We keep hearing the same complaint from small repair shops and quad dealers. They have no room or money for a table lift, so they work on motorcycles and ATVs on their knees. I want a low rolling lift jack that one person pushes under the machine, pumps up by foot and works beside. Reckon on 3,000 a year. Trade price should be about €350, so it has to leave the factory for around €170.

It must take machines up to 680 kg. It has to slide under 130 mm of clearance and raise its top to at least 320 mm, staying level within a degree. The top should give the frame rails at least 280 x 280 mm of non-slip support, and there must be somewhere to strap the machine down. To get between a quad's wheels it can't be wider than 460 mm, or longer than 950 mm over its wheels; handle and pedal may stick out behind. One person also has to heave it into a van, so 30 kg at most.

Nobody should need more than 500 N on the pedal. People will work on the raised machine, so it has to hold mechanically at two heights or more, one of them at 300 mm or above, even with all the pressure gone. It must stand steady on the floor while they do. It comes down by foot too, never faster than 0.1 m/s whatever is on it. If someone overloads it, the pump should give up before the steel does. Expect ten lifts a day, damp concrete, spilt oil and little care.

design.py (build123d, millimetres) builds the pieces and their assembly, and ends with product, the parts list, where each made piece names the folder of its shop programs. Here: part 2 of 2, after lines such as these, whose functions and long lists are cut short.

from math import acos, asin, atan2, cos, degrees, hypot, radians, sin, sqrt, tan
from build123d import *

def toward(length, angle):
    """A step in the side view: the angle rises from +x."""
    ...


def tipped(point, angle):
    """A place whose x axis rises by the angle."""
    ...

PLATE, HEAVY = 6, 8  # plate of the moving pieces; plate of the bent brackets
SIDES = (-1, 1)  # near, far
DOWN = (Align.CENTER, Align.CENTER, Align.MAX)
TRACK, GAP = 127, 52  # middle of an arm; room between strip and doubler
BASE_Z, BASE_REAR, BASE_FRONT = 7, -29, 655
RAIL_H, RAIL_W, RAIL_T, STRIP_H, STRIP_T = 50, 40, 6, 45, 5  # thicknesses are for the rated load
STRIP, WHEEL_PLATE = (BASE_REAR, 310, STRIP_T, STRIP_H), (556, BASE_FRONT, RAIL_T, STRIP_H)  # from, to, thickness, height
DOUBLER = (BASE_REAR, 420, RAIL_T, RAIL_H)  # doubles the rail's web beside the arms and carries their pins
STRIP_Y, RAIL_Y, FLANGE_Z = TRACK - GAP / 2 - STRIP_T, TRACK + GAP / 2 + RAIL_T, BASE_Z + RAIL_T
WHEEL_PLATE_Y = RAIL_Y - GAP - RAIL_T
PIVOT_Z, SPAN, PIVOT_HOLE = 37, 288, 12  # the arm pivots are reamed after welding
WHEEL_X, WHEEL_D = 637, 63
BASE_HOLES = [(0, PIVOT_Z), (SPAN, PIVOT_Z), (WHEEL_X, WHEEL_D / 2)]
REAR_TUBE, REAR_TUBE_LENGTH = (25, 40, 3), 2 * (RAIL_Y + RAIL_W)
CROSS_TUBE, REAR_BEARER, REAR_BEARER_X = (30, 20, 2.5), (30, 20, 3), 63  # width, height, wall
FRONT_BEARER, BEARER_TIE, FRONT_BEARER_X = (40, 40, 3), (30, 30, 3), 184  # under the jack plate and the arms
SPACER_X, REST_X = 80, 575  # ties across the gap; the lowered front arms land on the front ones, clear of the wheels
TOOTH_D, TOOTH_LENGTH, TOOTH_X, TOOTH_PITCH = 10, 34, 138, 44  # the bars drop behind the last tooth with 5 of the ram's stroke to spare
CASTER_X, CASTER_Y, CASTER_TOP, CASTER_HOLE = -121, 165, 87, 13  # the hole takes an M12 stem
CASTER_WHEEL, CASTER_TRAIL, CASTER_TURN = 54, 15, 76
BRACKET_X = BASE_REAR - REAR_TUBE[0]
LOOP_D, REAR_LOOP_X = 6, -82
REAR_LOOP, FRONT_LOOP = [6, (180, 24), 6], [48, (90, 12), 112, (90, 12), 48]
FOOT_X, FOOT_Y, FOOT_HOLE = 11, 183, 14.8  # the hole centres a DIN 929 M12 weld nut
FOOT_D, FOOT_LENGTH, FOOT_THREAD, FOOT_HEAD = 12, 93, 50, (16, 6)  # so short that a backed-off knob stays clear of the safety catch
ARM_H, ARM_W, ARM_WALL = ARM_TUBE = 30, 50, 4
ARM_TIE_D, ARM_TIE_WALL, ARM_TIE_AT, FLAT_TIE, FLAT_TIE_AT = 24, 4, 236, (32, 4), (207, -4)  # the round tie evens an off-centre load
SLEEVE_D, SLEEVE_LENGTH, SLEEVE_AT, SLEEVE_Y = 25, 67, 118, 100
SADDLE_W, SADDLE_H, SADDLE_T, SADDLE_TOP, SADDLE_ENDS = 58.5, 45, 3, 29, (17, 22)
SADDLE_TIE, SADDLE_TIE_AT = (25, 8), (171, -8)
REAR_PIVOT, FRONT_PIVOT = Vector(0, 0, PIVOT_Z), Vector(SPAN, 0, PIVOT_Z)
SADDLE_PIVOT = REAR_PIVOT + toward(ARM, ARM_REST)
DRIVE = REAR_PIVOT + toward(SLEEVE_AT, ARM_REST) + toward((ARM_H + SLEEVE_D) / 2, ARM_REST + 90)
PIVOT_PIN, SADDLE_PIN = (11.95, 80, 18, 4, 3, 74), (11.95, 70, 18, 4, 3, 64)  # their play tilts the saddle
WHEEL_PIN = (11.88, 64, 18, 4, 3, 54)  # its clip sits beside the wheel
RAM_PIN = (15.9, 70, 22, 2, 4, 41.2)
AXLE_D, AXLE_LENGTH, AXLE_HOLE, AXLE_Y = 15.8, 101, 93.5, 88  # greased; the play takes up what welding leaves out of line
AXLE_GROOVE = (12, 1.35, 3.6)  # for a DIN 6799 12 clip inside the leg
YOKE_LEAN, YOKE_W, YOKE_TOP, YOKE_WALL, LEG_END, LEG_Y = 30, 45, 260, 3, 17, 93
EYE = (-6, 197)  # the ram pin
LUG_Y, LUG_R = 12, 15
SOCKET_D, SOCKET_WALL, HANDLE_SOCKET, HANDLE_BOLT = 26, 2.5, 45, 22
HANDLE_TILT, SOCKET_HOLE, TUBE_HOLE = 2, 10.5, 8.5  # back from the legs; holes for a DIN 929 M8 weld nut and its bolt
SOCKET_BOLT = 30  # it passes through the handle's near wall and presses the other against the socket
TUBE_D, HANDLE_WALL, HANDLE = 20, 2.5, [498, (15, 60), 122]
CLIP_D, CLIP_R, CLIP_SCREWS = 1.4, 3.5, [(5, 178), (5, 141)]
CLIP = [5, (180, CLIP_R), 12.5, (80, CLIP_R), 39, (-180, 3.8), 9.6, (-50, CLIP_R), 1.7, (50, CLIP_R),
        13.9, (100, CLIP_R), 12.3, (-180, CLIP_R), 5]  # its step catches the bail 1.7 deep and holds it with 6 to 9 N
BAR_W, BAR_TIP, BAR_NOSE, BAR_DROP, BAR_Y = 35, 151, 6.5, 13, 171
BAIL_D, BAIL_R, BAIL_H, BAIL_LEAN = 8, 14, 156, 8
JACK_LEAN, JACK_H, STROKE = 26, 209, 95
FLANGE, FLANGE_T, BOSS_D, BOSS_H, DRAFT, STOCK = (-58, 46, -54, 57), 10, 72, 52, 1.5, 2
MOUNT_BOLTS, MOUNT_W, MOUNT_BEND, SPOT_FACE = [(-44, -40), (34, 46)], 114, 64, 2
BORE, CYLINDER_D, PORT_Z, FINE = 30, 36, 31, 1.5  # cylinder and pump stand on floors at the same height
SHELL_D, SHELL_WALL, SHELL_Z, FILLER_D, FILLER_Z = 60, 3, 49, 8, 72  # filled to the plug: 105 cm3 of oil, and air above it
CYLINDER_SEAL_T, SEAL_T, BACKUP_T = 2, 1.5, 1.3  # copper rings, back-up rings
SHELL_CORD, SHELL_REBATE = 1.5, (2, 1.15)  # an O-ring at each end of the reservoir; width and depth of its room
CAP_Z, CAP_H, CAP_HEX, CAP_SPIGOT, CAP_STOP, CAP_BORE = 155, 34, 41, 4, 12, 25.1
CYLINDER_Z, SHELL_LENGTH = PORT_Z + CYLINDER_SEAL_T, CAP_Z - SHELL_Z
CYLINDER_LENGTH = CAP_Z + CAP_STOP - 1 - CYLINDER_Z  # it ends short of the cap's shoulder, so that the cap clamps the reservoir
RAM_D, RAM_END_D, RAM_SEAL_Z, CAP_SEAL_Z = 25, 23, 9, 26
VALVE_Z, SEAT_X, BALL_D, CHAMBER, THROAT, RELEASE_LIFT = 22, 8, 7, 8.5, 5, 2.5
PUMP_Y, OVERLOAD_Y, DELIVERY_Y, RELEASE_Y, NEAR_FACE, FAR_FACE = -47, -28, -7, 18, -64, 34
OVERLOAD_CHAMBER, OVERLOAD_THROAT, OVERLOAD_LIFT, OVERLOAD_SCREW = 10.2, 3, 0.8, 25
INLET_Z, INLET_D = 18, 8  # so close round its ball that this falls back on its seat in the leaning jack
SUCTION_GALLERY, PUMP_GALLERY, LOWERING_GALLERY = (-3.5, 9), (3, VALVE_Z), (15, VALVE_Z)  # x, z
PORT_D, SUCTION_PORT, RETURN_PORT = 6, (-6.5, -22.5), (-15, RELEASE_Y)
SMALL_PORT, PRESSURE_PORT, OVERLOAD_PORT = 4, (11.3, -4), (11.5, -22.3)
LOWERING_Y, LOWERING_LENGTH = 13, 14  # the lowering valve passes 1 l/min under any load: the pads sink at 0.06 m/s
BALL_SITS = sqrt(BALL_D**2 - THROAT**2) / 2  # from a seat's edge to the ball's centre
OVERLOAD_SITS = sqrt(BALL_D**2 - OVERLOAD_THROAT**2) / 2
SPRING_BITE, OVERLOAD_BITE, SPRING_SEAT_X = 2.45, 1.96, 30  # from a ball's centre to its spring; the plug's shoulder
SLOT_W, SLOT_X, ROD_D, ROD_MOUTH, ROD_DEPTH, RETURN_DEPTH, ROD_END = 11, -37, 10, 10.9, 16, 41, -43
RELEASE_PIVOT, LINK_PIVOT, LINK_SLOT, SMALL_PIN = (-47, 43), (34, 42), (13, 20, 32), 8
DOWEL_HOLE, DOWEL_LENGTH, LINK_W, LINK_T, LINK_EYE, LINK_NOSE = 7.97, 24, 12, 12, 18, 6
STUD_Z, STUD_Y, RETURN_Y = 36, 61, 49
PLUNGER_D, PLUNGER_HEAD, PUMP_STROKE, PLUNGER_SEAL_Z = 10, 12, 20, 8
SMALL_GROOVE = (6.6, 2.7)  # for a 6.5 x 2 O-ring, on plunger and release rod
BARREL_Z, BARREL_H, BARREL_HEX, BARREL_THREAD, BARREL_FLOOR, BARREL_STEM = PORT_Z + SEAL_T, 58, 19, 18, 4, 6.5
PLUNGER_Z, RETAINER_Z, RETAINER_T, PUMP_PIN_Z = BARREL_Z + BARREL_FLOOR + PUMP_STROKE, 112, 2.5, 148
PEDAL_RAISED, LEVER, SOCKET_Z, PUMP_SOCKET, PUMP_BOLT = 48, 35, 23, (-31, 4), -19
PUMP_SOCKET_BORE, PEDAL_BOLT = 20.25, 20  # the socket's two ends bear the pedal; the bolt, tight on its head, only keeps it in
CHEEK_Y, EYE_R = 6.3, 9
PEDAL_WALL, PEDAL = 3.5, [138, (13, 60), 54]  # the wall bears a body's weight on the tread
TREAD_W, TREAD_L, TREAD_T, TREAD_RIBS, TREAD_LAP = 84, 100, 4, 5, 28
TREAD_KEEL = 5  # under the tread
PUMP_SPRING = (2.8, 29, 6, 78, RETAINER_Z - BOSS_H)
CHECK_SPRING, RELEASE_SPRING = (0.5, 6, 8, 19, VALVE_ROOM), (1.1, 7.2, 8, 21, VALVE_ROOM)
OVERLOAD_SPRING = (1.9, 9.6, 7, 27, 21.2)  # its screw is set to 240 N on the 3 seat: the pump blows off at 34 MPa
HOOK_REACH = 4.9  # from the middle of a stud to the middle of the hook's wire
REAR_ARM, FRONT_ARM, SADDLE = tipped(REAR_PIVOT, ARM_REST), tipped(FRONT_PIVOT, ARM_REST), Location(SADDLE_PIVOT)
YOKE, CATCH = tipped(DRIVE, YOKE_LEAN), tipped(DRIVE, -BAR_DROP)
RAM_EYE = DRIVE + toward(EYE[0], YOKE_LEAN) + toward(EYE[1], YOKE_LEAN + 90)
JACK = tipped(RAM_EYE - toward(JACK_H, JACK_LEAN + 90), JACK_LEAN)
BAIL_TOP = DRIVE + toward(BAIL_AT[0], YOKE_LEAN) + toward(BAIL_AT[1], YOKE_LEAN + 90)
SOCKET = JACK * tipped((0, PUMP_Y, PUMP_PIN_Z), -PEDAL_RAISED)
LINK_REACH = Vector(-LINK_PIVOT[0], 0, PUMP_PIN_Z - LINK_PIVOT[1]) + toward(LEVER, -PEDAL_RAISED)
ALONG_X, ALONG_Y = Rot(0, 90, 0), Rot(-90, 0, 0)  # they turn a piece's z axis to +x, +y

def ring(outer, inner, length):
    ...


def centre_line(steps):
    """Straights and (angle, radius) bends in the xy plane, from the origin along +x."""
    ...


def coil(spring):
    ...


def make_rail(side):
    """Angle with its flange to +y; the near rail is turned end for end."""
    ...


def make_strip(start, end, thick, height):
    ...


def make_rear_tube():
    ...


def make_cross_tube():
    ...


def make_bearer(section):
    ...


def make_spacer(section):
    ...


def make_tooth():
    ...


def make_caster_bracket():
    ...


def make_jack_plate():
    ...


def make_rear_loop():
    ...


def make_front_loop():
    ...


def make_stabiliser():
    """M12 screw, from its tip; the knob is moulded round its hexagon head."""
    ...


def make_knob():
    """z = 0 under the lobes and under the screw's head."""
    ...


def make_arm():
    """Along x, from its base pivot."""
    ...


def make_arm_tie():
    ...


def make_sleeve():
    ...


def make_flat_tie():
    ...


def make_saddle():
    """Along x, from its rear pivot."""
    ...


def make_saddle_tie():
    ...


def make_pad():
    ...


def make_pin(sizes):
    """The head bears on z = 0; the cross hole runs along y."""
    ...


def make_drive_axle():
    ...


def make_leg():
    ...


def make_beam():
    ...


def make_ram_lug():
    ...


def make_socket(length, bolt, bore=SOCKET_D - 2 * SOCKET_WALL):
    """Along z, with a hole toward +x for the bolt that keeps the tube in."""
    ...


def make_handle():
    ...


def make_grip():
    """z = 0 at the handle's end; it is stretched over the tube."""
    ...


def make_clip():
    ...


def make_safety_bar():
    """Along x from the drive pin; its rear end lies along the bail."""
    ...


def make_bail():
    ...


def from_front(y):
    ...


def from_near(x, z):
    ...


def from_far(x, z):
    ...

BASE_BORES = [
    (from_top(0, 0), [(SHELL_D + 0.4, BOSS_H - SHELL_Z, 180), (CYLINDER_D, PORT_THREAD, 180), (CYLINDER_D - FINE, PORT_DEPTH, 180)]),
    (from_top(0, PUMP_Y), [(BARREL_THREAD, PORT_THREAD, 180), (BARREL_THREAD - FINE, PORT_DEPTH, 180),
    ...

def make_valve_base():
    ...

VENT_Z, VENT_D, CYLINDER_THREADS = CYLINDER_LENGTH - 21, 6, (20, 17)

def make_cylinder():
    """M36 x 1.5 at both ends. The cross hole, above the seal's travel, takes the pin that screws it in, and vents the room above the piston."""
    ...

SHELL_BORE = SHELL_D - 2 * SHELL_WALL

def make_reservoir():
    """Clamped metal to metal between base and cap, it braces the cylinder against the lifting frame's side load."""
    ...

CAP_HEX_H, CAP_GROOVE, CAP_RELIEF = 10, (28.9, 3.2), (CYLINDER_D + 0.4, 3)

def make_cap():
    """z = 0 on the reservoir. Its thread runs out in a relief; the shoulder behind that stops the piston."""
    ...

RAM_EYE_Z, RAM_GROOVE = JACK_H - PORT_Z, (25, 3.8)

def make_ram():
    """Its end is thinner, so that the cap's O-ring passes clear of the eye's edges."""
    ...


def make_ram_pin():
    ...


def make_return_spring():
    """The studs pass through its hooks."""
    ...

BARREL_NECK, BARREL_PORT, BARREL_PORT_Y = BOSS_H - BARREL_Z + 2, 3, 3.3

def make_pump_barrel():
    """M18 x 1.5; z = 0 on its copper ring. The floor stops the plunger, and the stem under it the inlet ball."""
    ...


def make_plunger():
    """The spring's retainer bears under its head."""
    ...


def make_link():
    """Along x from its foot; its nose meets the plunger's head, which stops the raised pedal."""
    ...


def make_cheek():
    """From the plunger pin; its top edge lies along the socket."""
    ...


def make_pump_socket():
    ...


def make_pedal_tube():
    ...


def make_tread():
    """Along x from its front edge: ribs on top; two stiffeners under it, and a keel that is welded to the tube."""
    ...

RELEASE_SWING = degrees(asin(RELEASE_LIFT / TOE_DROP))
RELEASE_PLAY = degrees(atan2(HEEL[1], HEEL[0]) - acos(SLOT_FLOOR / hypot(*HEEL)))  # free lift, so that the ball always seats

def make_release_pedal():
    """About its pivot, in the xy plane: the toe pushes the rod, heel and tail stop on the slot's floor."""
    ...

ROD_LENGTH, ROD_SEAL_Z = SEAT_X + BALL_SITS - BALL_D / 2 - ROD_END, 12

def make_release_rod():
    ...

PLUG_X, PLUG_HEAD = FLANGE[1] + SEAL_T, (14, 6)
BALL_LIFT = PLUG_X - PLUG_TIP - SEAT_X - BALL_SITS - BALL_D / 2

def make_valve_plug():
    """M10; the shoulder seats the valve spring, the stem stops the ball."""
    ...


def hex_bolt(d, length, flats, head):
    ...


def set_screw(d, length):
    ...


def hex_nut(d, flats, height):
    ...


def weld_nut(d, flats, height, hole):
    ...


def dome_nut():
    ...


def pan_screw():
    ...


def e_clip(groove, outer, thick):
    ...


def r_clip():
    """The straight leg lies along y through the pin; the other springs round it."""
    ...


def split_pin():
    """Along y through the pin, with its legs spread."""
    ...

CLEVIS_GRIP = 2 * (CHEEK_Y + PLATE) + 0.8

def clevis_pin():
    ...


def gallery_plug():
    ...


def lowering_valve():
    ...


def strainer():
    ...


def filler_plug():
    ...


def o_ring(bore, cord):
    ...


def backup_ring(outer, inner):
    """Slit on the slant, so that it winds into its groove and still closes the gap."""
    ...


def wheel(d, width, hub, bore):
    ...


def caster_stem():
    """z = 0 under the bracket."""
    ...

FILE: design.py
def caster_fork():
    axle = CASTER_WHEEL / 2 - CASTER_TOP
    with BuildPart() as fork:
        with BuildSketch(Plane.XZ) as side:
            Polygon((-26, -16), (-26, -22), (CASTER_TRAIL - 10, axle - 12), (CASTER_TRAIL + 11, axle - 12), (CASTER_TRAIL + 11, -16), align=None)
            fillet(side.vertices().group_by(Axis.Y)[0], 9)
        extrude(amount=24, both=True)
        fillet(fork.edges().filter_by(Axis.X).group_by(Axis.Z)[-1], 4)
        with Locations((0, 0, -19)):
            Box(100, 42, 100, align=DOWN, mode=Mode.SUBTRACT)
        with Locations((0, 0, -10)):
            Cylinder(25, 7, align=DOWN)
        with Locations(Pos(CASTER_TRAIL, 0, axle) * ALONG_Y):
            Cylinder(4, 54)
    return fork.part


# ---------------------------------------------------------------- assembly

def at(place, *point):
    return list((place * Pos(*point)).position)


def across(side):
    """Turns a piece's z axis toward that side."""
    return Rot(-90 * side, 0, 0)


def lying(section, x, y=0):
    """Lays a box tube across the base."""
    return Pos(x, y, BASE_Z + section[1] / 2) * ALONG_Y


def upright(y, thick):
    """Stands a flat piece up in the side view, with its middle at y."""
    return Pos(0, y + thick / 2, 0) * Rot(90, 0, 0)


def hoop(foot, lean=0):
    """Stands a bent U up across the lift, from its near foot."""
    return Location(Plane(foot, x_dir=toward(1, 90 + lean), z_dir=toward(-1, lean)))


def end_of(steps):
    path = centre_line(steps)
    return Location(Plane(path @ 1, x_dir=path % 1, z_dir=(0, 0, 1)))


if __name__ == "__main__":
    casters = [Pos(CASTER_X, side * CASTER_Y, CASTER_TOP) for side in SIDES]
    forks = [place * Rot(0, 0, CASTER_TURN) for place in casters]
    axles = [place * Pos(CASTER_TRAIL, 0, CASTER_WHEEL / 2 - CASTER_TOP) * ALONG_Y for place in forks]
    feet = [Pos(FOOT_X, side * FOOT_Y, BASE_Z) for side in SIDES]
    in_base = [Pos(x, side * (RAIL_Y + RAIL_T), z) * across(-side) for x, z in BASE_HOLES for side in SIDES]
    in_saddle = [SADDLE * Pos(x, side * (TRACK + SADDLE_W / 2), 0) * across(-side) for x in (0, SPAN) for side in SIDES]
    pivots, wheel_pins = in_base[:4], in_base[4:]
    cross_drilled = [place * Pos(0, 0, pin[5]) for pin, places in ((PIVOT_PIN, pivots), (SADDLE_PIN, in_saddle), (WHEEL_PIN, wheel_pins)) for place in places]
    drives = [Pos(DRIVE + (0, side * AXLE_Y, 0)) * across(side) for side in SIDES]
    eye = Pos(RAM_EYE - (0, LUG_Y + PLATE, 0)) * ALONG_Y
    handle_socket = YOKE * tipped((-YOKE_W / 2, 0, YOKE_TOP - HANDLE_SOCKET + 5), HANDLE_TILT) * Pos(-SOCKET_D / 2, 0, -5) * Rot(0, 0, 180)
    pump_socket = SOCKET * Pos(PUMP_SOCKET[1], 0, SOCKET_Z) * Rot(0, -90, 0)
    socket_play = (SOCKET_D - TUBE_D) / 2 - SOCKET_WALL
    tube_in = Location(Plane((0, 0, 0), x_dir=(0, 0, 1), z_dir=(0, 1, 0)))
    handle, pedal = handle_socket * Pos(-socket_play, 0, 0) * tube_in, pump_socket * tube_in
    nuts = [handle_socket * Pos(SOCKET_D / 2, 0, HANDLE_BOLT) * ALONG_X, pump_socket * Pos(SOCKET_D / 2, 0, PUMP_SOCKET[1] - PUMP_BOLT) * ALONG_X]
    handle_bolt = nuts[0] * Pos(0, 0, SOCKET_BOLT - SOCKET_D / 2 - socket_play - sqrt((TUBE_D / 2 - HANDLE_WALL)**2 - 4**2))
    pedal_seat = nuts[1] * Pos(0, 0, 6.5)
    clip_face = YOKE * Pos(0, -LEG_Y - PLATE, 0) * Rot(90, 0, 0)
    pump, valves = JACK * Pos(0, PUMP_Y, 0), [JACK * Pos(0, y, VALVE_Z) * ALONG_X for y in (DELIVERY_Y, RELEASE_Y, OVERLOAD_Y)]
    galleries = [JACK * from_near(*PUMP_GALLERY), JACK * from_near(*SUCTION_GALLERY), JACK * from_far(*LOWERING_GALLERY)]
    pump_pins = [SOCKET * Pos(x, -CHEEK_Y - PLATE, 0) * ALONG_Y for x in (0, LEVER)]
    mounts = [JACK * Pos(x, y, FLANGE_T - SPOT_FACE) for x, y in MOUNT_BOLTS]
    ball_x, overload_x = SEAT_X + BALL_SITS, SEAT_X + OVERLOAD_SITS + OVERLOAD_BITE

    strip, wheel_plate, doubler, tooth = make_strip(*STRIP), make_strip(*WHEEL_PLATE), make_strip(*DOUBLER), make_tooth()
    spacer, rest, bearer_tie, saddle_pin = make_spacer(CROSS_TUBE), make_spacer(ARM_TUBE), make_spacer(BEARER_TIE), make_pin(SADDLE_PIN)
    bracket, rear_loop, stabiliser, knob = make_caster_bracket(), make_rear_loop(), make_stabiliser(), make_knob()
    arm, sleeve, saddle, pad = make_arm(), make_sleeve(), make_saddle(), make_pad()
    pivot_pin, wheel_pin, axle, leg, lug, bar = make_pin(PIVOT_PIN), make_pin(WHEEL_PIN), make_drive_axle(), make_leg(), make_ram_lug(), make_safety_bar()
    cheek, plug, ball, clip = make_cheek(), make_valve_plug(), Sphere(BALL_D / 2), r_clip()
    washer_12, washer_16, copper_10, copper_12 = ring(24, 13, 2.5), ring(30, 17, 3), ring(14, 10.2, SEAL_T), ring(16, 12.2, SEAL_T)

    assembly = Compound(children=[
        Pos(0, -RAIL_Y, BASE_Z) * Rot(0, 0, 180) * make_rail(-1),  # Near rail-1
        Pos(0, RAIL_Y, BASE_Z) * make_rail(1),  # Far rail-1
        *[Pos(0, side * (STRIP_Y + STRIP_T / 2), BASE_Z) * strip for side in SIDES],  # Strip
        *[Pos(0, side * (WHEEL_PLATE_Y + RAIL_T / 2), BASE_Z) * wheel_plate for side in SIDES],  # Wheel plate
        *[Pos(0, side * (RAIL_Y - RAIL_T / 2), BASE_Z) * doubler for side in SIDES],  # Doubler
        lying(REAR_TUBE, BASE_REAR - REAR_TUBE[0] / 2) * make_rear_tube(),  # Rear tube-1
        lying(REAR_BEARER, REAR_BEARER_X) * make_bearer(REAR_BEARER),  # Rear bearer-1
        lying(FRONT_BEARER, FRONT_BEARER_X) * make_bearer(FRONT_BEARER),  # Front bearer-1
        lying(CROSS_TUBE, WHEEL_X) * make_cross_tube(),  # Cross tube-1
        *[lying(BEARER_TIE, FRONT_BEARER_X, side * TRACK) * bearer_tie for side in SIDES],  # Bearer tie
        *[lying(CROSS_TUBE, SPACER_X, side * TRACK) * spacer for side in SIDES],  # Spacer
        *[lying(ARM_TUBE, REST_X, side * (RAIL_Y - GAP / 2)) * rest for side in SIDES],  # Arm rest
        *[Pos(TOOTH_X + k * TOOTH_PITCH, side * (RAIL_Y + RAIL_T + TOOTH_LENGTH / 2), FLANGE_Z + TOOTH_D / 2) * ALONG_Y * tooth for side in SIDES for k in range(3)],  # Tooth
        *[Pos(BRACKET_X, side * CASTER_Y, CASTER_TOP + HEAVY) * bracket for side in SIDES],  # Caster bracket
        JACK * Pos(MOUNT_BEND, 0, 0) * make_jack_plate(),  # Jack plate-1
        *[hoop((REAR_LOOP_X, side * CASTER_Y - REAR_LOOP[1][1], CASTER_TOP + HEAVY)) * rear_loop for side in SIDES],  # Rear loop
        hoop((WHEEL_X - 6, -FRONT_LOOP[2] / 2 - FRONT_LOOP[1][1], BASE_Z + CROSS_TUBE[1])) * make_front_loop(),  # Front loop-1
        *[place * Pos(0, 0, RAIL_T) * weld_nut(12, 19, 10, FOOT_HOLE) for place in feet],  # Stabiliser nut
        *[place * stabiliser for place in feet],  # Stabiliser
        *[place * Pos(0, 0, FOOT_LENGTH) * knob for place in feet],  # Knob
        *[place * caster_stem() for place in casters],  # Caster stem
        *[place * caster_fork() for place in forks],  # Caster fork
        *[place * wheel(CASTER_WHEEL, 32, 41.4, 8.2) for place in axles],  # Caster wheel
        *[place * Pos(0, 0, HEAVY) * washer_12 for place in casters],  # Caster washer

        *[place * Pos(0, 0, HEAVY + 2.5) * ring(21.1, 12.2, 2.5) for place in casters],  # Caster lock washer
        *[place * Pos(0, 0, HEAVY + 5) * dome_nut() for place in casters],  # Dome nut
        *[place * Pos(0, 0, RAIL_T + 22) * wheel(WHEEL_D, 36, 43, 12.3) for place in wheel_pins],  # Front wheel
        *[REAR_ARM * Pos(0, side * TRACK, 0) * arm for side in SIDES],  # Rear arm
        REAR_ARM * Pos(ARM_TIE_AT, ARM_W / 2 - TRACK, 0) * ALONG_Y * make_arm_tie(),  # Rear arm tie-1
        *[Pos(DRIVE + (0, side * SLEEVE_Y, 0)) * across(side) * sleeve for side in SIDES],  # Sleeve
        *[FRONT_ARM * Pos(0, side * TRACK, 0) * arm for side in SIDES],  # Front arm
        FRONT_ARM * Pos(FLAT_TIE_AT[0], 0, FLAT_TIE_AT[1]) * make_flat_tie(),  # Front arm tie-1

        *[SADDLE * Pos(0, side * TRACK, 0) * saddle for side in SIDES],  # Saddle
        SADDLE * Pos(SADDLE_TIE_AT[0], 0, SADDLE_TIE_AT[1]) * make_saddle_tie(),  # Saddle tie-1
        *[SADDLE * Pos((SPAN + SADDLE_ENDS[1] - SADDLE_ENDS[0]) / 2, side * TRACK, SADDLE_TOP) * pad for side in SIDES],  # Pad
        *[place * Rot(0, 0, 90) * pivot_pin for place in pivots],  # Pivot pin
        *[place * Rot(0, 0, 90) * saddle_pin for place in in_saddle],  # Saddle pin
        *[place * Rot(0, 0, 90) * wheel_pin for place in wheel_pins],  # Wheel pin
        *[place * Pos(0, 0, -4) * washer_12 for place in cross_drilled],  # Pivot washer
        *[place * Rot(0, 0, -90) * clip for place in cross_drilled],  # R-clip
        *[YOKE * upright(side * (LEG_Y + PLATE / 2), PLATE) * leg for side in SIDES],  # Leg
        YOKE * Pos(0, 0, YOKE_TOP - YOKE_W / 2) * ALONG_Y * make_beam(),  # Beam-1
        *[YOKE * Pos(EYE[0], 0, EYE[1]) * upright(side * (LUG_Y + PLATE / 2), PLATE) * lug for side in SIDES],  # Ram lug
        handle_socket * make_socket(HANDLE_SOCKET, HANDLE_BOLT),  # Handle socket-1
        handle * make_handle(),  # Handle-1
        handle * end_of(HANDLE) * ALONG_X * make_grip(),  # Grip-1
        *[place * weld_nut(8, 14, 6.5, SOCKET_HOLE) for place in nuts],  # Socket nut
        handle_bolt * hex_bolt(8, SOCKET_BOLT, 13, 5.3),  # Socket bolt-1
        clip_face * Pos(CLIP_SCREWS[0][0] + CLIP_R, CLIP_SCREWS[0][1] - CLIP[0], CLIP_D / 2) * Rot(0, 0, 90) * make_clip(),  # Bail clip-1
        *[clip_face * Pos(*screw, CLIP_D) * pan_screw() for screw in CLIP_SCREWS],  # Clip screw
        *[CATCH * upright(side * (BAR_Y + PLATE / 2), PLATE) * bar for side in SIDES],  # Safety bar
        hoop(BAIL_TOP - toward(BAIL_H, 90 + BAIL_LEAN) - (0, BAR_Y + PLATE / 2, 0), BAIL_LEAN) * make_bail(),  # Bail-1
        *[place * Rot(0, 0, 90) * axle for place in drives],  # Drive axle
        *[place * Pos(0, 0, y - AXLE_Y) * washer_16 for y in (BAR_Y - 3.5, BAR_Y + PLATE) for place in drives],  # Drive washer
        *[place * Pos(0, 0, AXLE_HOLE) * Rot(0, 0, -90) * split_pin() for place in drives],  # Split pin
        *[place * Pos(0, 0, AXLE_GROOVE[2]) * Rot(0, 0, 180) * e_clip(12, 23, 1.3) for place in drives],  # Axle clip
        eye * Rot(0, 0, 90) * make_ram_pin(),  # Ram pin-1
        eye * Pos(0, 0, 2 * (LUG_Y + PLATE)) * washer_16,  # Drive washer-5
        eye * Pos(0, 0, RAM_PIN[5]) * Rot(0, 0, -90) * split_pin(),  # Split pin-3
        JACK * make_valve_base(),  # Valve base-1
        *[place * ring(16, 8.4, 1.6) for place in mounts],  # Mount washer
        *[place * Pos(0, 0, 1.6) * ring(14.8, 8.1, 2) for place in mounts],  # Mount lock washer
        *[place * Pos(0, 0, 3.6) * hex_bolt(8, 20, 13, 5.3) for place in mounts],  # Mount bolt
        JACK * Pos(*SUCTION_PORT, SHELL_Z) * strainer(),  # Strainer-1
        galleries[2] * Pos(0, 0, LOWERING_Y - FAR_FACE) * lowering_valve(),  # Lowering valve-1
        JACK * Pos(0, 0, PORT_Z) * ring(34, 28, CYLINDER_SEAL_T),  # Cylinder seal-1
        JACK * Pos(0, 0, CYLINDER_Z) * make_cylinder(),  # Cylinder-1
        JACK * Pos(0, 0, SHELL_Z + SHELL_REBATE[1] / 2) * o_ring(SHELL_D - 2 * SHELL_REBATE[0], SHELL_CORD),  # Reservoir gasket-1
        JACK * Pos(0, 0, CAP_Z - SHELL_REBATE[1] / 2) * o_ring(SHELL_BORE, SHELL_CORD),  # Cap gasket-1
        JACK * Pos(0, 0, SHELL_Z) * make_reservoir(),  # Reservoir-1
        JACK * Pos(SHELL_D / 2, 0, SHELL_Z + FILLER_Z) * ALONG_X * filler_plug(),  # Filler plug-1
        JACK * Pos(0, 0, CAP_Z) * make_cap(),  # Cap-1
        JACK * Pos(0, 0, CAP_Z + CAP_SEAL_Z) * o_ring(24.4, 2.4),  # Cap O-ring-1
        JACK * Pos(0, 0, PORT_Z) * make_ram(),  # Ram-1
        JACK * Pos(0, 0, PORT_Z + RAM_SEAL_Z) * o_ring(24.2, 3),  # Piston O-ring-1
        JACK * Pos(0, 0, PORT_Z + RAM_SEAL_Z + RAM_GROOVE[1] / 2) * backup_ring(BORE, RAM_GROOVE[0]),  # Piston back-up ring-1
        pump * Pos(0, 0, INLET_Z + BALL_SITS) * ball,  # Ball-1
        *[place * Pos(0, 0, ball_x) * ball for place in valves[:2]],  # Ball
        valves[2] * Pos(0, 0, SEAT_X + OVERLOAD_SITS) * ball,  # Ball-4
        valves[0] * Pos(0, 0, ball_x + SPRING_BITE) * coil(CHECK_SPRING),  # Delivery spring-1
        valves[1] * Pos(0, 0, ball_x + SPRING_BITE) * coil(RELEASE_SPRING),  # Release spring-1
        valves[2] * Pos(0, 0, overload_x) * coil(OVERLOAD_SPRING),  # Overload spring-1
        valves[2] * Pos(0, 0, overload_x + OVERLOAD_SPRING[4] + OVERLOAD_SCREW) * set_screw(12, OVERLOAD_SCREW),  # Overload screw-1
        valves[2] * Pos(0, 0, FLANGE[1]) * copper_12,  # Overload seal-1
        valves[2] * Pos(0, 0, PLUG_X) * dome_nut(),  # Overload cap-1
        *[place * copper_10 for place in (*galleries, JACK * from_front(DELIVERY_Y), JACK * from_front(RELEASE_Y))],  # Plug seal
        *[place * Pos(0, 0, PLUG_X) * Rot(180, 0, 0) * plug for place in valves[:2]],  # Valve plug
        *[place * Pos(0, 0, SEAL_T) * gallery_plug() for place in galleries],  # Gallery plug
        valves[1] * Pos(0, 0, ROD_END) * make_release_rod(),  # Release rod-1
        valves[1] * Pos(0, 0, ROD_END + ROD_SEAL_Z) * o_ring(6.5, 2),  # Rod O-ring-1
        JACK * Pos(RELEASE_PIVOT[0], RELEASE_Y, RELEASE_PIVOT[1]) * Rot(90, 0, 0) * make_release_pedal(),  # Release pedal-1
        *[JACK * Pos(x, y, z) * ALONG_Y * Cylinder(SMALL_PIN / 2, DOWEL_LENGTH) for y, (x, z) in ((RELEASE_Y, RELEASE_PIVOT), (PUMP_Y, LINK_PIVOT))],  # Dowel
        pump * Pos(0, 0, PORT_Z) * copper_12,  # Pump seal-1
        pump * Pos(0, 0, BARREL_Z) * make_pump_barrel(),  # Pump barrel-1
        pump * Pos(0, 0, PLUNGER_Z) * make_plunger(),  # Plunger-1
        pump * Pos(0, 0, PLUNGER_Z + PLUNGER_SEAL_Z) * o_ring(6.5, 2),  # Plunger O-ring-1
        pump * Pos(0, 0, PLUNGER_Z + PLUNGER_SEAL_Z + SMALL_GROOVE[1] / 2) * backup_ring(PLUNGER_D, SMALL_GROOVE[0]),  # Plunger back-up ring-1
        pump * Pos(0, 0, BOSS_H) * coil(PUMP_SPRING),  # Pump spring-1
        pump * Pos(0, 0, RETAINER_Z) * ring(30, 10.5, RETAINER_T),  # Spring retainer-1
        pump * tipped((LINK_PIVOT[0], 0, LINK_PIVOT[1]), degrees(atan2(LINK_REACH.Z, LINK_REACH.X))) * upright(0, LINK_T) * make_link(),  # Link-1
        *[SOCKET * upright(side * (CHEEK_Y + PLATE / 2), PLATE) * cheek for side in SIDES],  # Cheek
        pump_socket * make_pump_socket(),  # Pump socket-1
        *[place * clevis_pin() for place in pump_pins],  # Pump pin
        *[place * Pos(0, 0, CLEVIS_GRIP) * e_clip(6, 12, 0.7) for place in pump_pins],  # Pump pin clip
        pedal * make_pedal_tube(),  # Pedal tube-1
        pedal_seat * ring(16, 8.4, 1.6),  # Pedal washer-1
        pedal_seat * Pos(0, 0, 1.6) * ring(14.8, 8.1, 2),  # Pedal lock washer-1
        pedal_seat * Pos(0, 0, 3.6) * hex_bolt(8, PEDAL_BOLT, 13, 5.3),  # Pedal bolt-1
        pedal * end_of(PEDAL) * Pos(-TREAD_LAP, TUBE_D / 2 + TREAD_KEEL, 0) * ALONG_Y * make_tread(),  # Tread-1
        JACK * Pos(0, STUD_Y, STUD_Z) * ALONG_Y * hex_bolt(8, 35, 13, 5.3),  # Spring stud-1
        JACK * Pos(0, FAR_FACE, STUD_Z) * ALONG_Y * hex_nut(8, 13, 6.8),  # Stud nut-1
        JACK * Pos(0, RETURN_Y, STUD_Z - HOOK_REACH) * make_return_spring(),  # Return spring-1
    ])

    def copies(name, count, first=1):
        return [f"{name}-{k}" for k in range(first, first + count)]

    def made(material, finish, *names, **more):
        return {name: {"folder": name.lower().replace(" ", "_"), "material": material, "finish": finish, **more} for name in names}

    def bought(what, finish="zinc steel", **more):
        return {"bought": what, "finish": finish, **more}

    def thread(male, d, pitch, start, end):
        return {"male": male, "d": d, "pitch": pitch, "from": start, "to": end}

    def joined(kind, *pairs):
        return [[a, b, kind] for a, b in pairs]

    def put(names, way=(0, 0, 1), travel=60):
        return {"put": [names] if isinstance(names, str) else names, "from": list(way), "travel": travel}

    def paired(name, first, inward, travel):
        """A near and a far copy, each from its own side or from the middle."""
        return [put(f"{name}-{first + k}", (0, side * (-1 if inward else 1), 0), travel) for k, side in enumerate(SIDES)]

    def hinge(name, on, moves, point, axis=(0, -1, 0), **more):
        return {"name": name, "type": "hinge", "on": on, "moves": moves, "at": list(point), "axis": list(axis), **more}

    def slide(name, place, way, travel, **more):
        return {"name": name, "type": "slide", "on": "base", "moves": name, "at": at(place, 0, 0, 0), "axis": list(way), "range": [0, travel], **more}

    def stop(joint, where, *between):
        return {"joint": joint, "at": where, "between": list(between)}

    def lift_angle(stroke):
        """How far the arms turn for a stroke of the ram."""
        crank, pin = DRIVE - REAR_PIVOT, RAM_EYE + toward(stroke, JACK_LEAN + 90) - REAR_PIVOT
        corner = acos((crank.length**2 + pin.length**2 - hypot(*EYE)**2) / (2 * crank.length * pin.length))
        return degrees(atan2(pin.Z, pin.X) - corner - atan2(crank.Z, crank.X))

    S235, S355, C45, CRMO = "mild steel S235", "structural steel S355", "steel C45", "alloy steel 42CrMo4"
    BLACK, RED, ZINC = "#161616 paint", "#e3120e paint", "zinc steel"
    X, Y, NEAR, REAR = (1, 0, 0), (0, 1, 0), (0, -1, 0), (-1, 0, 0)
    RAM, FRONT, BACK = toward(1, JACK_LEAN + 90), toward(1, JACK_LEAN), toward(-1, JACK_LEAN)
    LIFT, CATCH_FALL, PEDAL_SWING = lift_angle(STROKE), 36, 39.3
    INLET_LIFT = BARREL_Z - BARREL_STEM - INLET_Z - BALL_SITS - BALL_D / 2
    RATED, BAR = 6670, 340  # newtons on the pads; the overload valve's setting (with friction, 315 bar start the rated load)
    CASTER = "swivel caster 54 x 32, M12 stem, 200 kg"
    in_reservoir, in_pump, in_cylinder = at(JACK, *RETURN_PORT, SHELL_Z + 10), at(pump, 0, 0, PLUNGER_Z - 10), at(JACK, *PRESSURE_PORT, PORT_Z - 2)
    rails = ("Near rail-1", "Far rail-1")

    product = {
        "name": "Motorcycle and ATV lift, 680 kg",
        "yearly": 3000,
        "pieces": {
            # The bent plates are of the cold-forming grade S355MC, which takes a radius of one thickness
            **made(S355, BLACK, "Near rail", "Far rail", "Strip", "Doubler", "Wheel plate", "Rear tube", "Rear bearer", "Front bearer", "Bearer tie",
                   "Cross tube", "Spacer", "Arm rest", "Caster bracket", "Jack plate", "Rear loop", "Front loop", "Saddle", "Beam", "Leg", "Handle socket",
                   "Safety bar", "Bail", "Link", "Cheek", "Pump socket", "Reservoir"),
            **made(S235, BLACK, "Tooth", "Saddle tie", "Ram lug", "Tread"),
            **made(S355, RED, "Rear arm", "Front arm", folder="arm"),
            **made(S355, RED, "Rear arm tie", "Sleeve", "Pedal tube", "Handle"),
            **made(S235, RED, "Front arm tie"),
            **made("bolt steel 23MnB4", ZINC, "Pivot pin", "Saddle pin", "Wheel pin"),
            **made("cold-heading steel C10C", ZINC, "Stabiliser"),
            **made(C45, ZINC, "Drive axle"),
            **made(C45, BLACK, "Cap", threads=[thread(False, CYLINDER_D, FINE, [0, 0, -CAP_SPIGOT], [0, 0, CAP_STOP - CAP_RELIEF[1]])]),
            **made(C45, "blackened steel", "Pump barrel", threads=[thread(True, BARREL_THREAD, FINE, [0, 0, 6], [0, 0, BARREL_NECK - 3])]),

            **made(C45, "blackened steel", "Valve plug", threads=[thread(True, 10, FINE, [0, 0, 2.5], [0, 0, 14])]),
            **made(CRMO, "chrome", "Ram", "Ram pin"),
            **made(CRMO, "steel", "Plunger", "Release rod"),
            **made(CRMO, "steel", "Cylinder", threads=[thread(True, CYLINDER_D, FINE, [0, 0, start], [0, 0, end])
                                                      for start, end in ((5, CYLINDER_THREADS[0]), (CYLINDER_LENGTH - CYLINDER_THREADS[1], CYLINDER_LENGTH - 2))]),
            **made("ductile iron", BLACK, "Valve base", threads=[thread(False, steps[k][0], FINE, at(place, 0, 0, 0), at(place, 0, 0, -steps[k][1]))
                                                              for (place, steps), k in zip(BASE_BORES, (1, 0, 0, 0))]),
            **made(C45, BLACK, "Release pedal"),
            **made("spring steel", ZINC, "Pump spring", "Return spring"),
            **made("spring steel", "steel", "Delivery spring", "Release spring", "Overload spring"),
            **made("stainless spring steel 301", "stainless steel", "Bail clip", flexible=True),
            **made("rubber NBR", "#303032 rubber", "Pad", "Grip"),
            **made("bakelite", "#2a2a2c plastic", "Knob"),

            "Caster stem": bought(CASTER, material="steel", grams=90, threads=[thread(True, 12, 1.75, [0, 0, 25], [0, 0, 2])]),
            "Caster fork": bought(CASTER, material="steel", grams=160),
            "Caster wheel": bought(CASTER, "black plastic", material="PA6"),
            "Front wheel": bought("cast nylon wheel 63 x 36, plain bore 12, 400 kg", "black plastic", material="PA6"),
            "Stabiliser nut": bought("weld nut DIN 929 M12", BLACK, material=S235, threads=[thread(False, 12, 1.75, [0, 0, -1.2], [0, 0, 10])]),
            "Socket nut": bought("weld nut DIN 929 M8", BLACK, material=S235, threads=[thread(False, 8, 1.25, [0, 0, -0.8], [0, 0, 6.5])]),
            "Caster washer": bought("ISO7089 M12"), "Pivot washer": bought("ISO7089 M12"), "Drive washer": bought("ISO7089 M16"),
            "Mount washer": bought("ISO7089 M8"), "Dome nut": bought("DIN1587 M12"), "Clip screw": bought("ISO7045 M5x8"),
            "Socket bolt": bought(f"ISO4017 M8x{SOCKET_BOLT}"), "Mount bolt": bought("ISO4017 M8x20"), "Spring stud": bought("ISO4017 M8x35"),
            "Stud nut": bought("ISO4032 M8"), "Pedal bolt": bought(f"ISO4017 M8x{PEDAL_BOLT}"), "Pedal washer": bought("ISO7089 M8"),
            "Caster lock washer": bought("spring washer DIN 127 M12", material="spring steel"),
            **{name: bought("spring washer DIN 127 M8", material="spring steel") for name in ("Mount lock washer", "Pedal lock washer")},
            "Overload screw": bought(f"ISO4026 M12x{OVERLOAD_SCREW}", "blackened steel"), "Overload cap": bought("DIN1587 M12"),  # the cap locks, seals and hides the screw
            "Gallery plug": bought("screw plug DIN 908 M10 x 1", "blackened steel", material="steel", threads=[thread(True, 10, 1, [0, 0, 0], [0, 0, -8])]),
            "Lowering valve": bought("screw-in flow regulator M10 x 1, pressure compensated, 1 l/min, 350 bar", "steel", material="steel",
                                     threads=[thread(True, 10, 1, [0, 0, 0], [0, 0, -6])]),
            "Strainer": bought("push-in oil strainer for a 6 mm port, 100 mesh", "white plastic", material="PA6"),
            "Spring retainer": bought("large washer ISO 7093 M10", "blackened steel", material="steel"),
            "Ball": bought("BALL 7"), "Dowel": bought("hardened dowel pin ISO 8734 8 x 24", "steel", material="hardened steel"),
            "Axle clip": bought("DIN6799 12"), "Pump pin clip": bought("DIN6799 6"),
            "Pump pin": bought("grooved clevis pin 8 x 28, hardened", material="hardened steel"),
            "R-clip": bought("R-clip 2 mm for a 12 mm pin", material="spring steel", flexible=True),
            "Split pin": bought("split pin ISO 1234 4 x 28", material="steel", flexible=True),  # soft wire, spread after fitting
            "Cylinder seal": bought("copper sealing ring DIN 7603 28 x 34 x 2", "copper", material="copper"),
            "Plug seal": bought("copper sealing ring DIN 7603 10 x 14 x 1.5", "copper", material="copper"),
            **{name: bought("copper sealing ring DIN 7603 12 x 16 x 1.5", "copper", material="copper") for name in ("Pump seal", "Overload seal")},
            "Piston back-up ring": bought("split back-up ring 25 x 30 x 1.3", "white plastic", material="PTFE", flexible=True),
            "Plunger back-up ring": bought("split back-up ring 6.6 x 10 x 1.3", "white plastic", material="PTFE", flexible=True),
            "Filler plug": bought("rubber filler plug for an 8 mm hole", "black rubber", material="rubber NBR"),
            **{name: bought(f"ORING {size}", "black rubber", material="rubber NBR") for name, size in
               (("Cap O-ring", "24.4x2.4"), ("Piston O-ring", "24.2x3"), ("Rod O-ring", "6.5x2"), ("Plunger O-ring", "6.5x2"),
                ("Reservoir gasket", "56x1.5"), ("Cap gasket", "54x1.5"))},
        },
        "bodies": {
            "base": ["Rear tube-1"],
            "rear arm": [*copies("Rear arm", 2), "Rear arm tie-1", *copies("Sleeve", 2)],
            "front arm": [*copies("Front arm", 2), "Front arm tie-1"],
            "saddle": [*copies("Saddle", 2), "Saddle tie-1", *copies("Pad", 2), *copies("Saddle pin", 4), *copies("Pivot washer", 4, 5), *copies("R-clip", 4, 5)],
            "lifting frame": [*copies("Leg", 2), "Beam-1", *copies("Ram lug", 2), "Handle socket-1", "Handle-1", "Grip-1", "Socket nut-1", "Socket bolt-1",
                              "Bail clip-1", *copies("Clip screw", 2), *copies("Drive axle", 2), "Ram pin-1", *copies("Drive washer", 5), *copies("Split pin", 3), *copies("Axle clip", 2)],
            "catch": [*copies("Safety bar", 2), "Bail-1"],
            "ram": ["Ram-1", "Piston O-ring-1", "Piston back-up ring-1"],
            "plunger": ["Plunger-1", "Plunger O-ring-1", "Plunger back-up ring-1", "Spring retainer-1"],
            "link": ["Link-1"],
            "pump pedal": ["Pump socket-1", *copies("Cheek", 2), "Socket nut-2", "Pedal washer-1", "Pedal lock washer-1", "Pedal bolt-1",
                           "Pedal tube-1", "Tread-1", *copies("Pump pin", 2), *copies("Pump pin clip", 2)],
            "release pedal": ["Release pedal-1"],
            "release rod": ["Release rod-1", "Rod O-ring-1"],
            "inlet ball": ["Ball-1"], "delivery ball": ["Ball-2"], "release ball": ["Ball-3"], "overload ball": ["Ball-4"],
            **{f"stabiliser {k}": [f"Stabiliser-{k}", f"Knob-{k}"] for k in (1, 2)},
            **{f"{part.lower()} {k}": [f"{part}-{k}"] for part in ("Caster fork", "Caster wheel", "Front wheel") for k in (1, 2)},
        },
        "joins": [  # all welds are MIG
            *[join for k, rail in enumerate(rails, 1) for join in joined(
                "weld", (rail, "Rear tube-1"), (f"Strip-{k}", "Rear tube-1"), (f"Doubler-{k}", "Rear tube-1"), (f"Strip-{k}", "Rear bearer-1"), (f"Strip-{k}", "Front bearer-1"),
                *[(rail, name) for name in (f"Doubler-{k}", f"Arm rest-{k}", f"Stabiliser nut-{k}", *copies("Tooth", 3, 3 * k - 2))],
                *[(f"{plate}-{k}", f"{tie}-{k}") for plate in ("Strip", "Doubler") for tie in ("Spacer", "Bearer tie")],
                (f"Wheel plate-{k}", f"Arm rest-{k}"), (f"Wheel plate-{k}", "Cross tube-1"),
                (f"Caster bracket-{k}", "Rear tube-1"), (f"Caster bracket-{k}", f"Rear loop-{k}"),
                (f"Rear arm-{k}", "Rear arm tie-1"), (f"Rear arm-{k}", f"Sleeve-{k}"), (f"Front arm-{k}", "Front arm tie-1"), (f"Saddle-{k}", "Saddle tie-1"),
                (f"Leg-{k}", "Beam-1"), (f"Ram lug-{k}", "Beam-1"), (f"Safety bar-{k}", "Bail-1"), (f"Cheek-{k}", "Pump socket-1"))],
            *joined("weld", ("Jack plate-1", "Rear bearer-1"), ("Jack plate-1", "Front bearer-1"), ("Front loop-1", "Cross tube-1"),
                    ("Handle socket-1", "Beam-1"), ("Socket nut-1", "Handle socket-1"), ("Socket nut-2", "Pump socket-1"), ("Tread-1", "Pedal tube-1")),
            *joined("glue", *zip(copies("Pad", 2), copies("Saddle", 2))),
            *joined("overmould", *zip(copies("Knob", 2), copies("Stabiliser", 2))),
            *joined("press", ("Grip-1", "Handle-1"), ("Filler plug-1", "Reservoir-1"), *[(name, "Valve base-1") for name in ("Dowel-1", "Dowel-2", "Strainer-1")]),
        ],
        "joints": [
            slide("ram", JACK, RAM, STROKE, holds_by="load"),  # oil shut in by the delivery and release balls holds ram and lift
            hinge("lift", "base", "rear arm", REAR_PIVOT, range=[0, LIFT], holds_by="load"),
            hinge("follow", "base", "front arm", FRONT_PIVOT),
            hinge("level", "rear arm", "saddle", SADDLE_PIVOT),
            hinge("rock frame", "rear arm", "lifting frame", DRIVE),
            # Unclipped, the bars ride over the teeth and prop the pads at 200, 280 and 335; listed is their fall at full height
            hinge("catch", "lifting frame", "catch", DRIVE, Y, range=[0, CATCH_FALL], after={"ram": STROKE}, holds_by=["Bail clip-1", "Bail-1"]),
            slide("plunger", pump, -RAM, PUMP_STROKE),
            hinge("pump", "plunger", "pump pedal", SOCKET.position, range=[0, PEDAL_SWING]),
            hinge("link", "base", "link", at(pump, LINK_PIVOT[0], 0, LINK_PIVOT[1])),
            hinge("release", "base", "release pedal", at(JACK, RELEASE_PIVOT[0], RELEASE_Y, RELEASE_PIVOT[1]), range=[-RELEASE_PLAY, RELEASE_SWING]),
            slide("release rod", valves[1], FRONT, RELEASE_LIFT),
            slide("release ball", valves[1], FRONT, RELEASE_LIFT),
            slide("delivery ball", valves[0], FRONT, BALL_LIFT, holds_by="load"),
            slide("inlet ball", pump, RAM, INLET_LIFT, holds_by="load"),
            slide("overload ball", valves[2], FRONT, OVERLOAD_LIFT, holds_by="load"),
            # A stabiliser's range ends on the floor; its thread goes on and lifts the caster
            *[{"name": f"stabiliser {k}", "type": "screw", "on": "base", "moves": f"stabiliser {k}", "at": list(place.position), "axis": [0, 0, -1],
               "pitch": 1.75, "range": [-360 * (RAIL_T + 11) / 1.75, 360 * BASE_Z / 1.75], "comes_out": True} for k, place in enumerate(feet, 1)],
            *[hinge(f"swivel {k}", "base", f"caster fork {k}", place.position, (0, 0, 1)) for k, place in enumerate(casters, 1)],
            *[hinge(f"caster wheel {k}", f"caster fork {k}", f"caster wheel {k}", place.position, Plane(place).z_dir) for k, place in enumerate(axles, 1)],
            *[hinge(f"front wheel {k}", "base", f"front wheel {k}", place.position, Y) for k, place in enumerate(wheel_pins, 1)],
        ],
        "loops": [
            {"between": ["front arm", "saddle"], "at": at(SADDLE, SPAN, 0, 0), "axis": Y},
            {"between": ["lifting frame", "ram"], "at": list(RAM_EYE), "axis": Y},
            {"between": ["link", "pump pedal"], "at": at(SOCKET, LEVER, 0, 0), "axis": Y},
        ],
        "followers": [
            {"joint": "release rod", "between": ["Release rod-1", "Release pedal-1"], "toward": -1},
            {"joint": "release ball", "between": ["Ball-3", "Release rod-1"], "toward": -1},
        ],
        "stops": [
            stop("ram", 0, "Ram-1", "Valve base-1"), stop("ram", STROKE, "Ram-1", "Cap-1"),
            stop("catch", 0, "Bail-1", "Leg-1"), stop("catch", CATCH_FALL, "Safety bar-1", "Near rail-1"),
            stop("plunger", 0, "Plunger-1", "Link-1"), stop("plunger", PUMP_STROKE, "Plunger-1", "Pump barrel-1"),
            stop("release", -RELEASE_PLAY, "Release pedal-1", "Valve base-1"), stop("release", RELEASE_SWING, "Release pedal-1", "Valve base-1"),
            stop("delivery ball", 0, "Ball-2", "Valve base-1"), stop("delivery ball", BALL_LIFT, "Ball-2", "Valve plug-1"),
            stop("inlet ball", 0, "Ball-1", "Valve base-1"), stop("inlet ball", INLET_LIFT, "Ball-1", "Pump barrel-1"),
            stop("release ball", 0, "Ball-3", "Valve base-1"), stop("overload ball", 0, "Ball-4", "Valve base-1"),
        ],
        "bends": [["Bail clip-1", "Bail-1"]],
        "springs": [
            {"copy": "Pump spring-1", "from": ["base", at(pump, 0, 0, BOSS_H)], "to": ["plunger", at(pump, 0, 0, RETAINER_Z)]},
            {"copy": "Return spring-1", "from": ["base", at(JACK, 0, RETURN_Y, STUD_Z - HOOK_REACH)], "to": ["lifting frame", at(JACK, 0, RETURN_Y, JACK_H + HOOK_REACH)]},
            *[{"copy": f"{name} spring-1", "from": ["base", at(place, 0, 0, SPRING_SEAT_X)], "to": [f"{name.lower()} ball", at(place, 0, 0, ball_x + SPRING_BITE)]}
              for name, place in zip(("Delivery", "Release"), valves)],
            {"copy": "Overload spring-1", "from": ["base", at(valves[2], 0, 0, overload_x + OVERLOAD_SPRING[4])], "to": ["overload ball", at(valves[2], 0, 0, overload_x)]},
        ],
        "order": [
            put("Rear tube-1"), put([*rails, *copies("Strip", 2)], X), put(copies("Doubler", 2)),
            put([*copies("Spacer", 2), *copies("Arm rest", 2), *copies("Bearer tie", 2), "Rear bearer-1", "Front bearer-1"]),
            *paired("Wheel plate", 1, True, 30), put("Cross tube-1"), put([*copies("Tooth", 6), *copies("Stabiliser nut", 2), "Jack plate-1", "Front loop-1"]),
            put(copies("Caster bracket", 2), REAR), put(copies("Rear loop", 2)),
            *[step for k in (1, 2) for step in (
                put([f"Caster {part}-{k}" for part in ("stem", "fork", "wheel")], (0, 0, -1)),
                put(f"Caster washer-{k}"), put(f"Caster lock washer-{k}"), put(f"Dome nut-{k}"))],
            put(copies("Front wheel", 2)), put(copies("Pivot washer", 2, 9)), *paired("Wheel pin", 1, False, 80), put(copies("R-clip", 2, 9), X),
            {"group": "front arm", "steps": [put("Front arm tie-1"), *paired("Front arm", 1, False, 20)]},
            put("@front arm", travel=100),
            {"group": "rear arm", "steps": [put("Rear arm tie-1"), *paired("Rear arm", 1, False, 20), put(copies("Sleeve", 2))]},
            put("@rear arm", travel=100),
            {"group": "saddle", "steps": [put("Saddle tie-1"), *paired("Saddle", 1, False, 20)]},
            put("@saddle"),
            *[step for k in (1, 3) for pin in ("Pivot pin", "Saddle pin") for step in paired(pin, k, False, 90)],
            *[step for k in (1, 3, 5, 7) for step in paired("Pivot washer", k, True, 15)],
            put(copies("R-clip", 8), X, 28), put(copies("Pad", 2)),
            {"group": "jack", "steps": [
                put("Valve base-1"), put("Lowering valve-1", Y), put("Ball-1", RAM), put(copies("Ball", 3, 2), FRONT),  # each ball is struck once, to coin its seat
                put(["Delivery spring-1", "Release spring-1", "Overload spring-1", *copies("Plug seal", 2, 4)], FRONT),
                put([*copies("Valve plug", 2), "Overload screw-1"], FRONT),
                put(copies("Plug seal", 2), NEAR), put(copies("Gallery plug", 2), NEAR), put("Plug seal-3", Y), put("Gallery plug-3", Y),
                {"group": "release rod", "steps": [put("Release rod-1"), put("Rod O-ring-1", BACK)]}, put("@release rod", BACK),
                put("Release pedal-1", BACK), put("Dowel-1", Y),
                put(["Cylinder seal-1", "Pump seal-1", "Strainer-1"], RAM), put("Cylinder-1", RAM),
                {"group": "ram", "steps": [put("Ram-1"), put("Piston back-up ring-1", -RAM), put("Piston O-ring-1", -RAM)]}, put("@ram", RAM, 150),
                {"group": "reservoir", "steps": [put("Reservoir-1"), put("Reservoir gasket-1", -RAM), put("Cap gasket-1", RAM)]}, put("@reservoir", RAM, 190),
                {"group": "cap", "steps": [put("Cap-1"), put("Cap O-ring-1", RAM)]}, put("@cap", RAM, 90), put("Filler plug-1", FRONT),
                put("Pump barrel-1", RAM), put("Pump spring-1", RAM),
                {"group": "plunger", "steps": [put("Plunger-1"), put("Spring retainer-1", -RAM, 70), put("Plunger back-up ring-1", -RAM), put("Plunger O-ring-1", -RAM)]},
                put("@plunger", RAM, 70), put("Link-1", FRONT), put("Dowel-2", NEAR),
                {"group": "socket", "steps": [put("Pump socket-1"), put(copies("Cheek", 2), -RAM), put("Socket nut-2", RAM)]}, put("@socket", RAM),
                put(copies("Pump pin", 2), NEAR), put(copies("Pump pin clip", 2), -Plane(SOCKET).x_dir, 12),
                {"group": "stud", "steps": [put("Spring stud-1"), put("Stud nut-1", NEAR)]}, put("@stud", Y),
                put("Overload seal-1", FRONT), put("Overload cap-1", FRONT)]},  # once the filled jack has been set on test
            put("@jack", RAM), put(copies("Mount washer", 2), RAM), put(copies("Mount lock washer", 2), RAM), put(copies("Mount bolt", 2), RAM),
            {"group": "lifting frame", "steps": [
                put("Beam-1"), put(copies("Ram lug", 2), -RAM), *paired("Leg", 1, False, 20), put("Handle socket-1", BACK), put("Socket nut-1", BACK)]},
            put("@lifting frame", RAM, 260), {"put": ["Ram pin-1"], "path": [[0, -RAM_PIN[1] - 0.5, 0], list(BACK * 100)]}, put("Drive washer-5", Y, 40), put("Split pin-3", X, 30),
            put("Return spring-1", FRONT),
            {"group": "catch", "steps": [put("Bail-1"), put(copies("Safety bar", 2), X)]},
            put("@catch", FRONT, 200), put(copies("Drive washer", 2)), *paired("Drive axle", 1, False, 120),
            *paired("Drive washer", 3, False, 20), put([*copies("Split pin", 2), *copies("Axle clip", 2)], X, 30),
            put("Bail clip-1", NEAR, 10), put(copies("Clip screw", 2), NEAR),
            {"group": "pedal", "steps": [put("Pedal tube-1"), put("Tread-1")]}, put("@pedal", Plane(pump_socket).z_dir, 40),
            put("Handle-1", Plane(handle_socket).z_dir), put("Grip-1", Plane(handle * end_of(HANDLE)).x_dir, 130),
            put("Socket bolt-1", Plane(handle_bolt).z_dir, 27), *[put(f"Pedal {part}-1", Plane(pedal_seat).z_dir, 27) for part in ("washer", "lock washer", "bolt")],
            *[step for k in (1, 2) for step in ({"group": f"stabiliser {k}", "steps": [put(f"Stabiliser-{k}"), put(f"Knob-{k}")]}, put(f"@stabiliser {k}"))],
        ],
        "show": [
            *[move for k in (1, 2, 3) for move in (
                {"move": {"plunger": PUMP_STROKE, "inlet ball": 0, "delivery ball": 1, "ram": STROKE * k / 3}, "seconds": 0.6},
                {"move": {"plunger": 0, "inlet ball": 1, "delivery ball": 0}, "seconds": 0.4})],
            {"move": {"inlet ball": 0, "catch": CATCH_FALL}, "seconds": 0.7}, {"move": {"catch": 0}, "seconds": 0.7},
            {"move": {"release": RELEASE_SWING}, "seconds": 0.3}, {"move": {"ram": 0}, "seconds": 2.3}, {"move": {"release": 0}, "seconds": 0.3},
        ],
        "carries": [{"on": copies("Pad", 2), "newtons": RATED}],
        "spec": {
            "grams": 37000,
            "work": [{"drive": "ram", "by": "fluid", "out": "lift", "travel": LIFT},
                     {"drive": "pump", "by": "foot", "out": "plunger", "travel": PUMP_STROKE, "newtons": 2470},
                     {"drive": "release", "by": "foot", "out": "release ball", "travel": RELEASE_LIFT, "newtons": 560}],
            "loads": [{"in": "Cylinder-1", "bar": BAR}, {"in": "Pump barrel-1", "bar": BAR}],
            "flows": [
                {"of": "oil", "bar": 1, "in": in_reservoir, "out": in_pump, "open": {"inlet ball": INLET_LIFT}, "shut": {"inlet ball": 0}},
                {"of": "oil", "bar": BAR, "in": in_pump, "out": in_cylinder, "open": {"delivery ball": BALL_LIFT}, "shut": {"delivery ball": 0}},
                {"of": "oil", "bar": BAR, "in": in_pump, "out": in_reservoir, "open": {"overload ball": OVERLOAD_LIFT}, "shut": {"overload ball": 0}},
                {"of": "oil", "bar": BAR, "in": in_cylinder, "out": in_reservoir,
                 "open": {"release": RELEASE_SWING, "release rod": RELEASE_LIFT, "release ball": RELEASE_LIFT}, "shut": {"release": 0}},
            ],
        },
    }
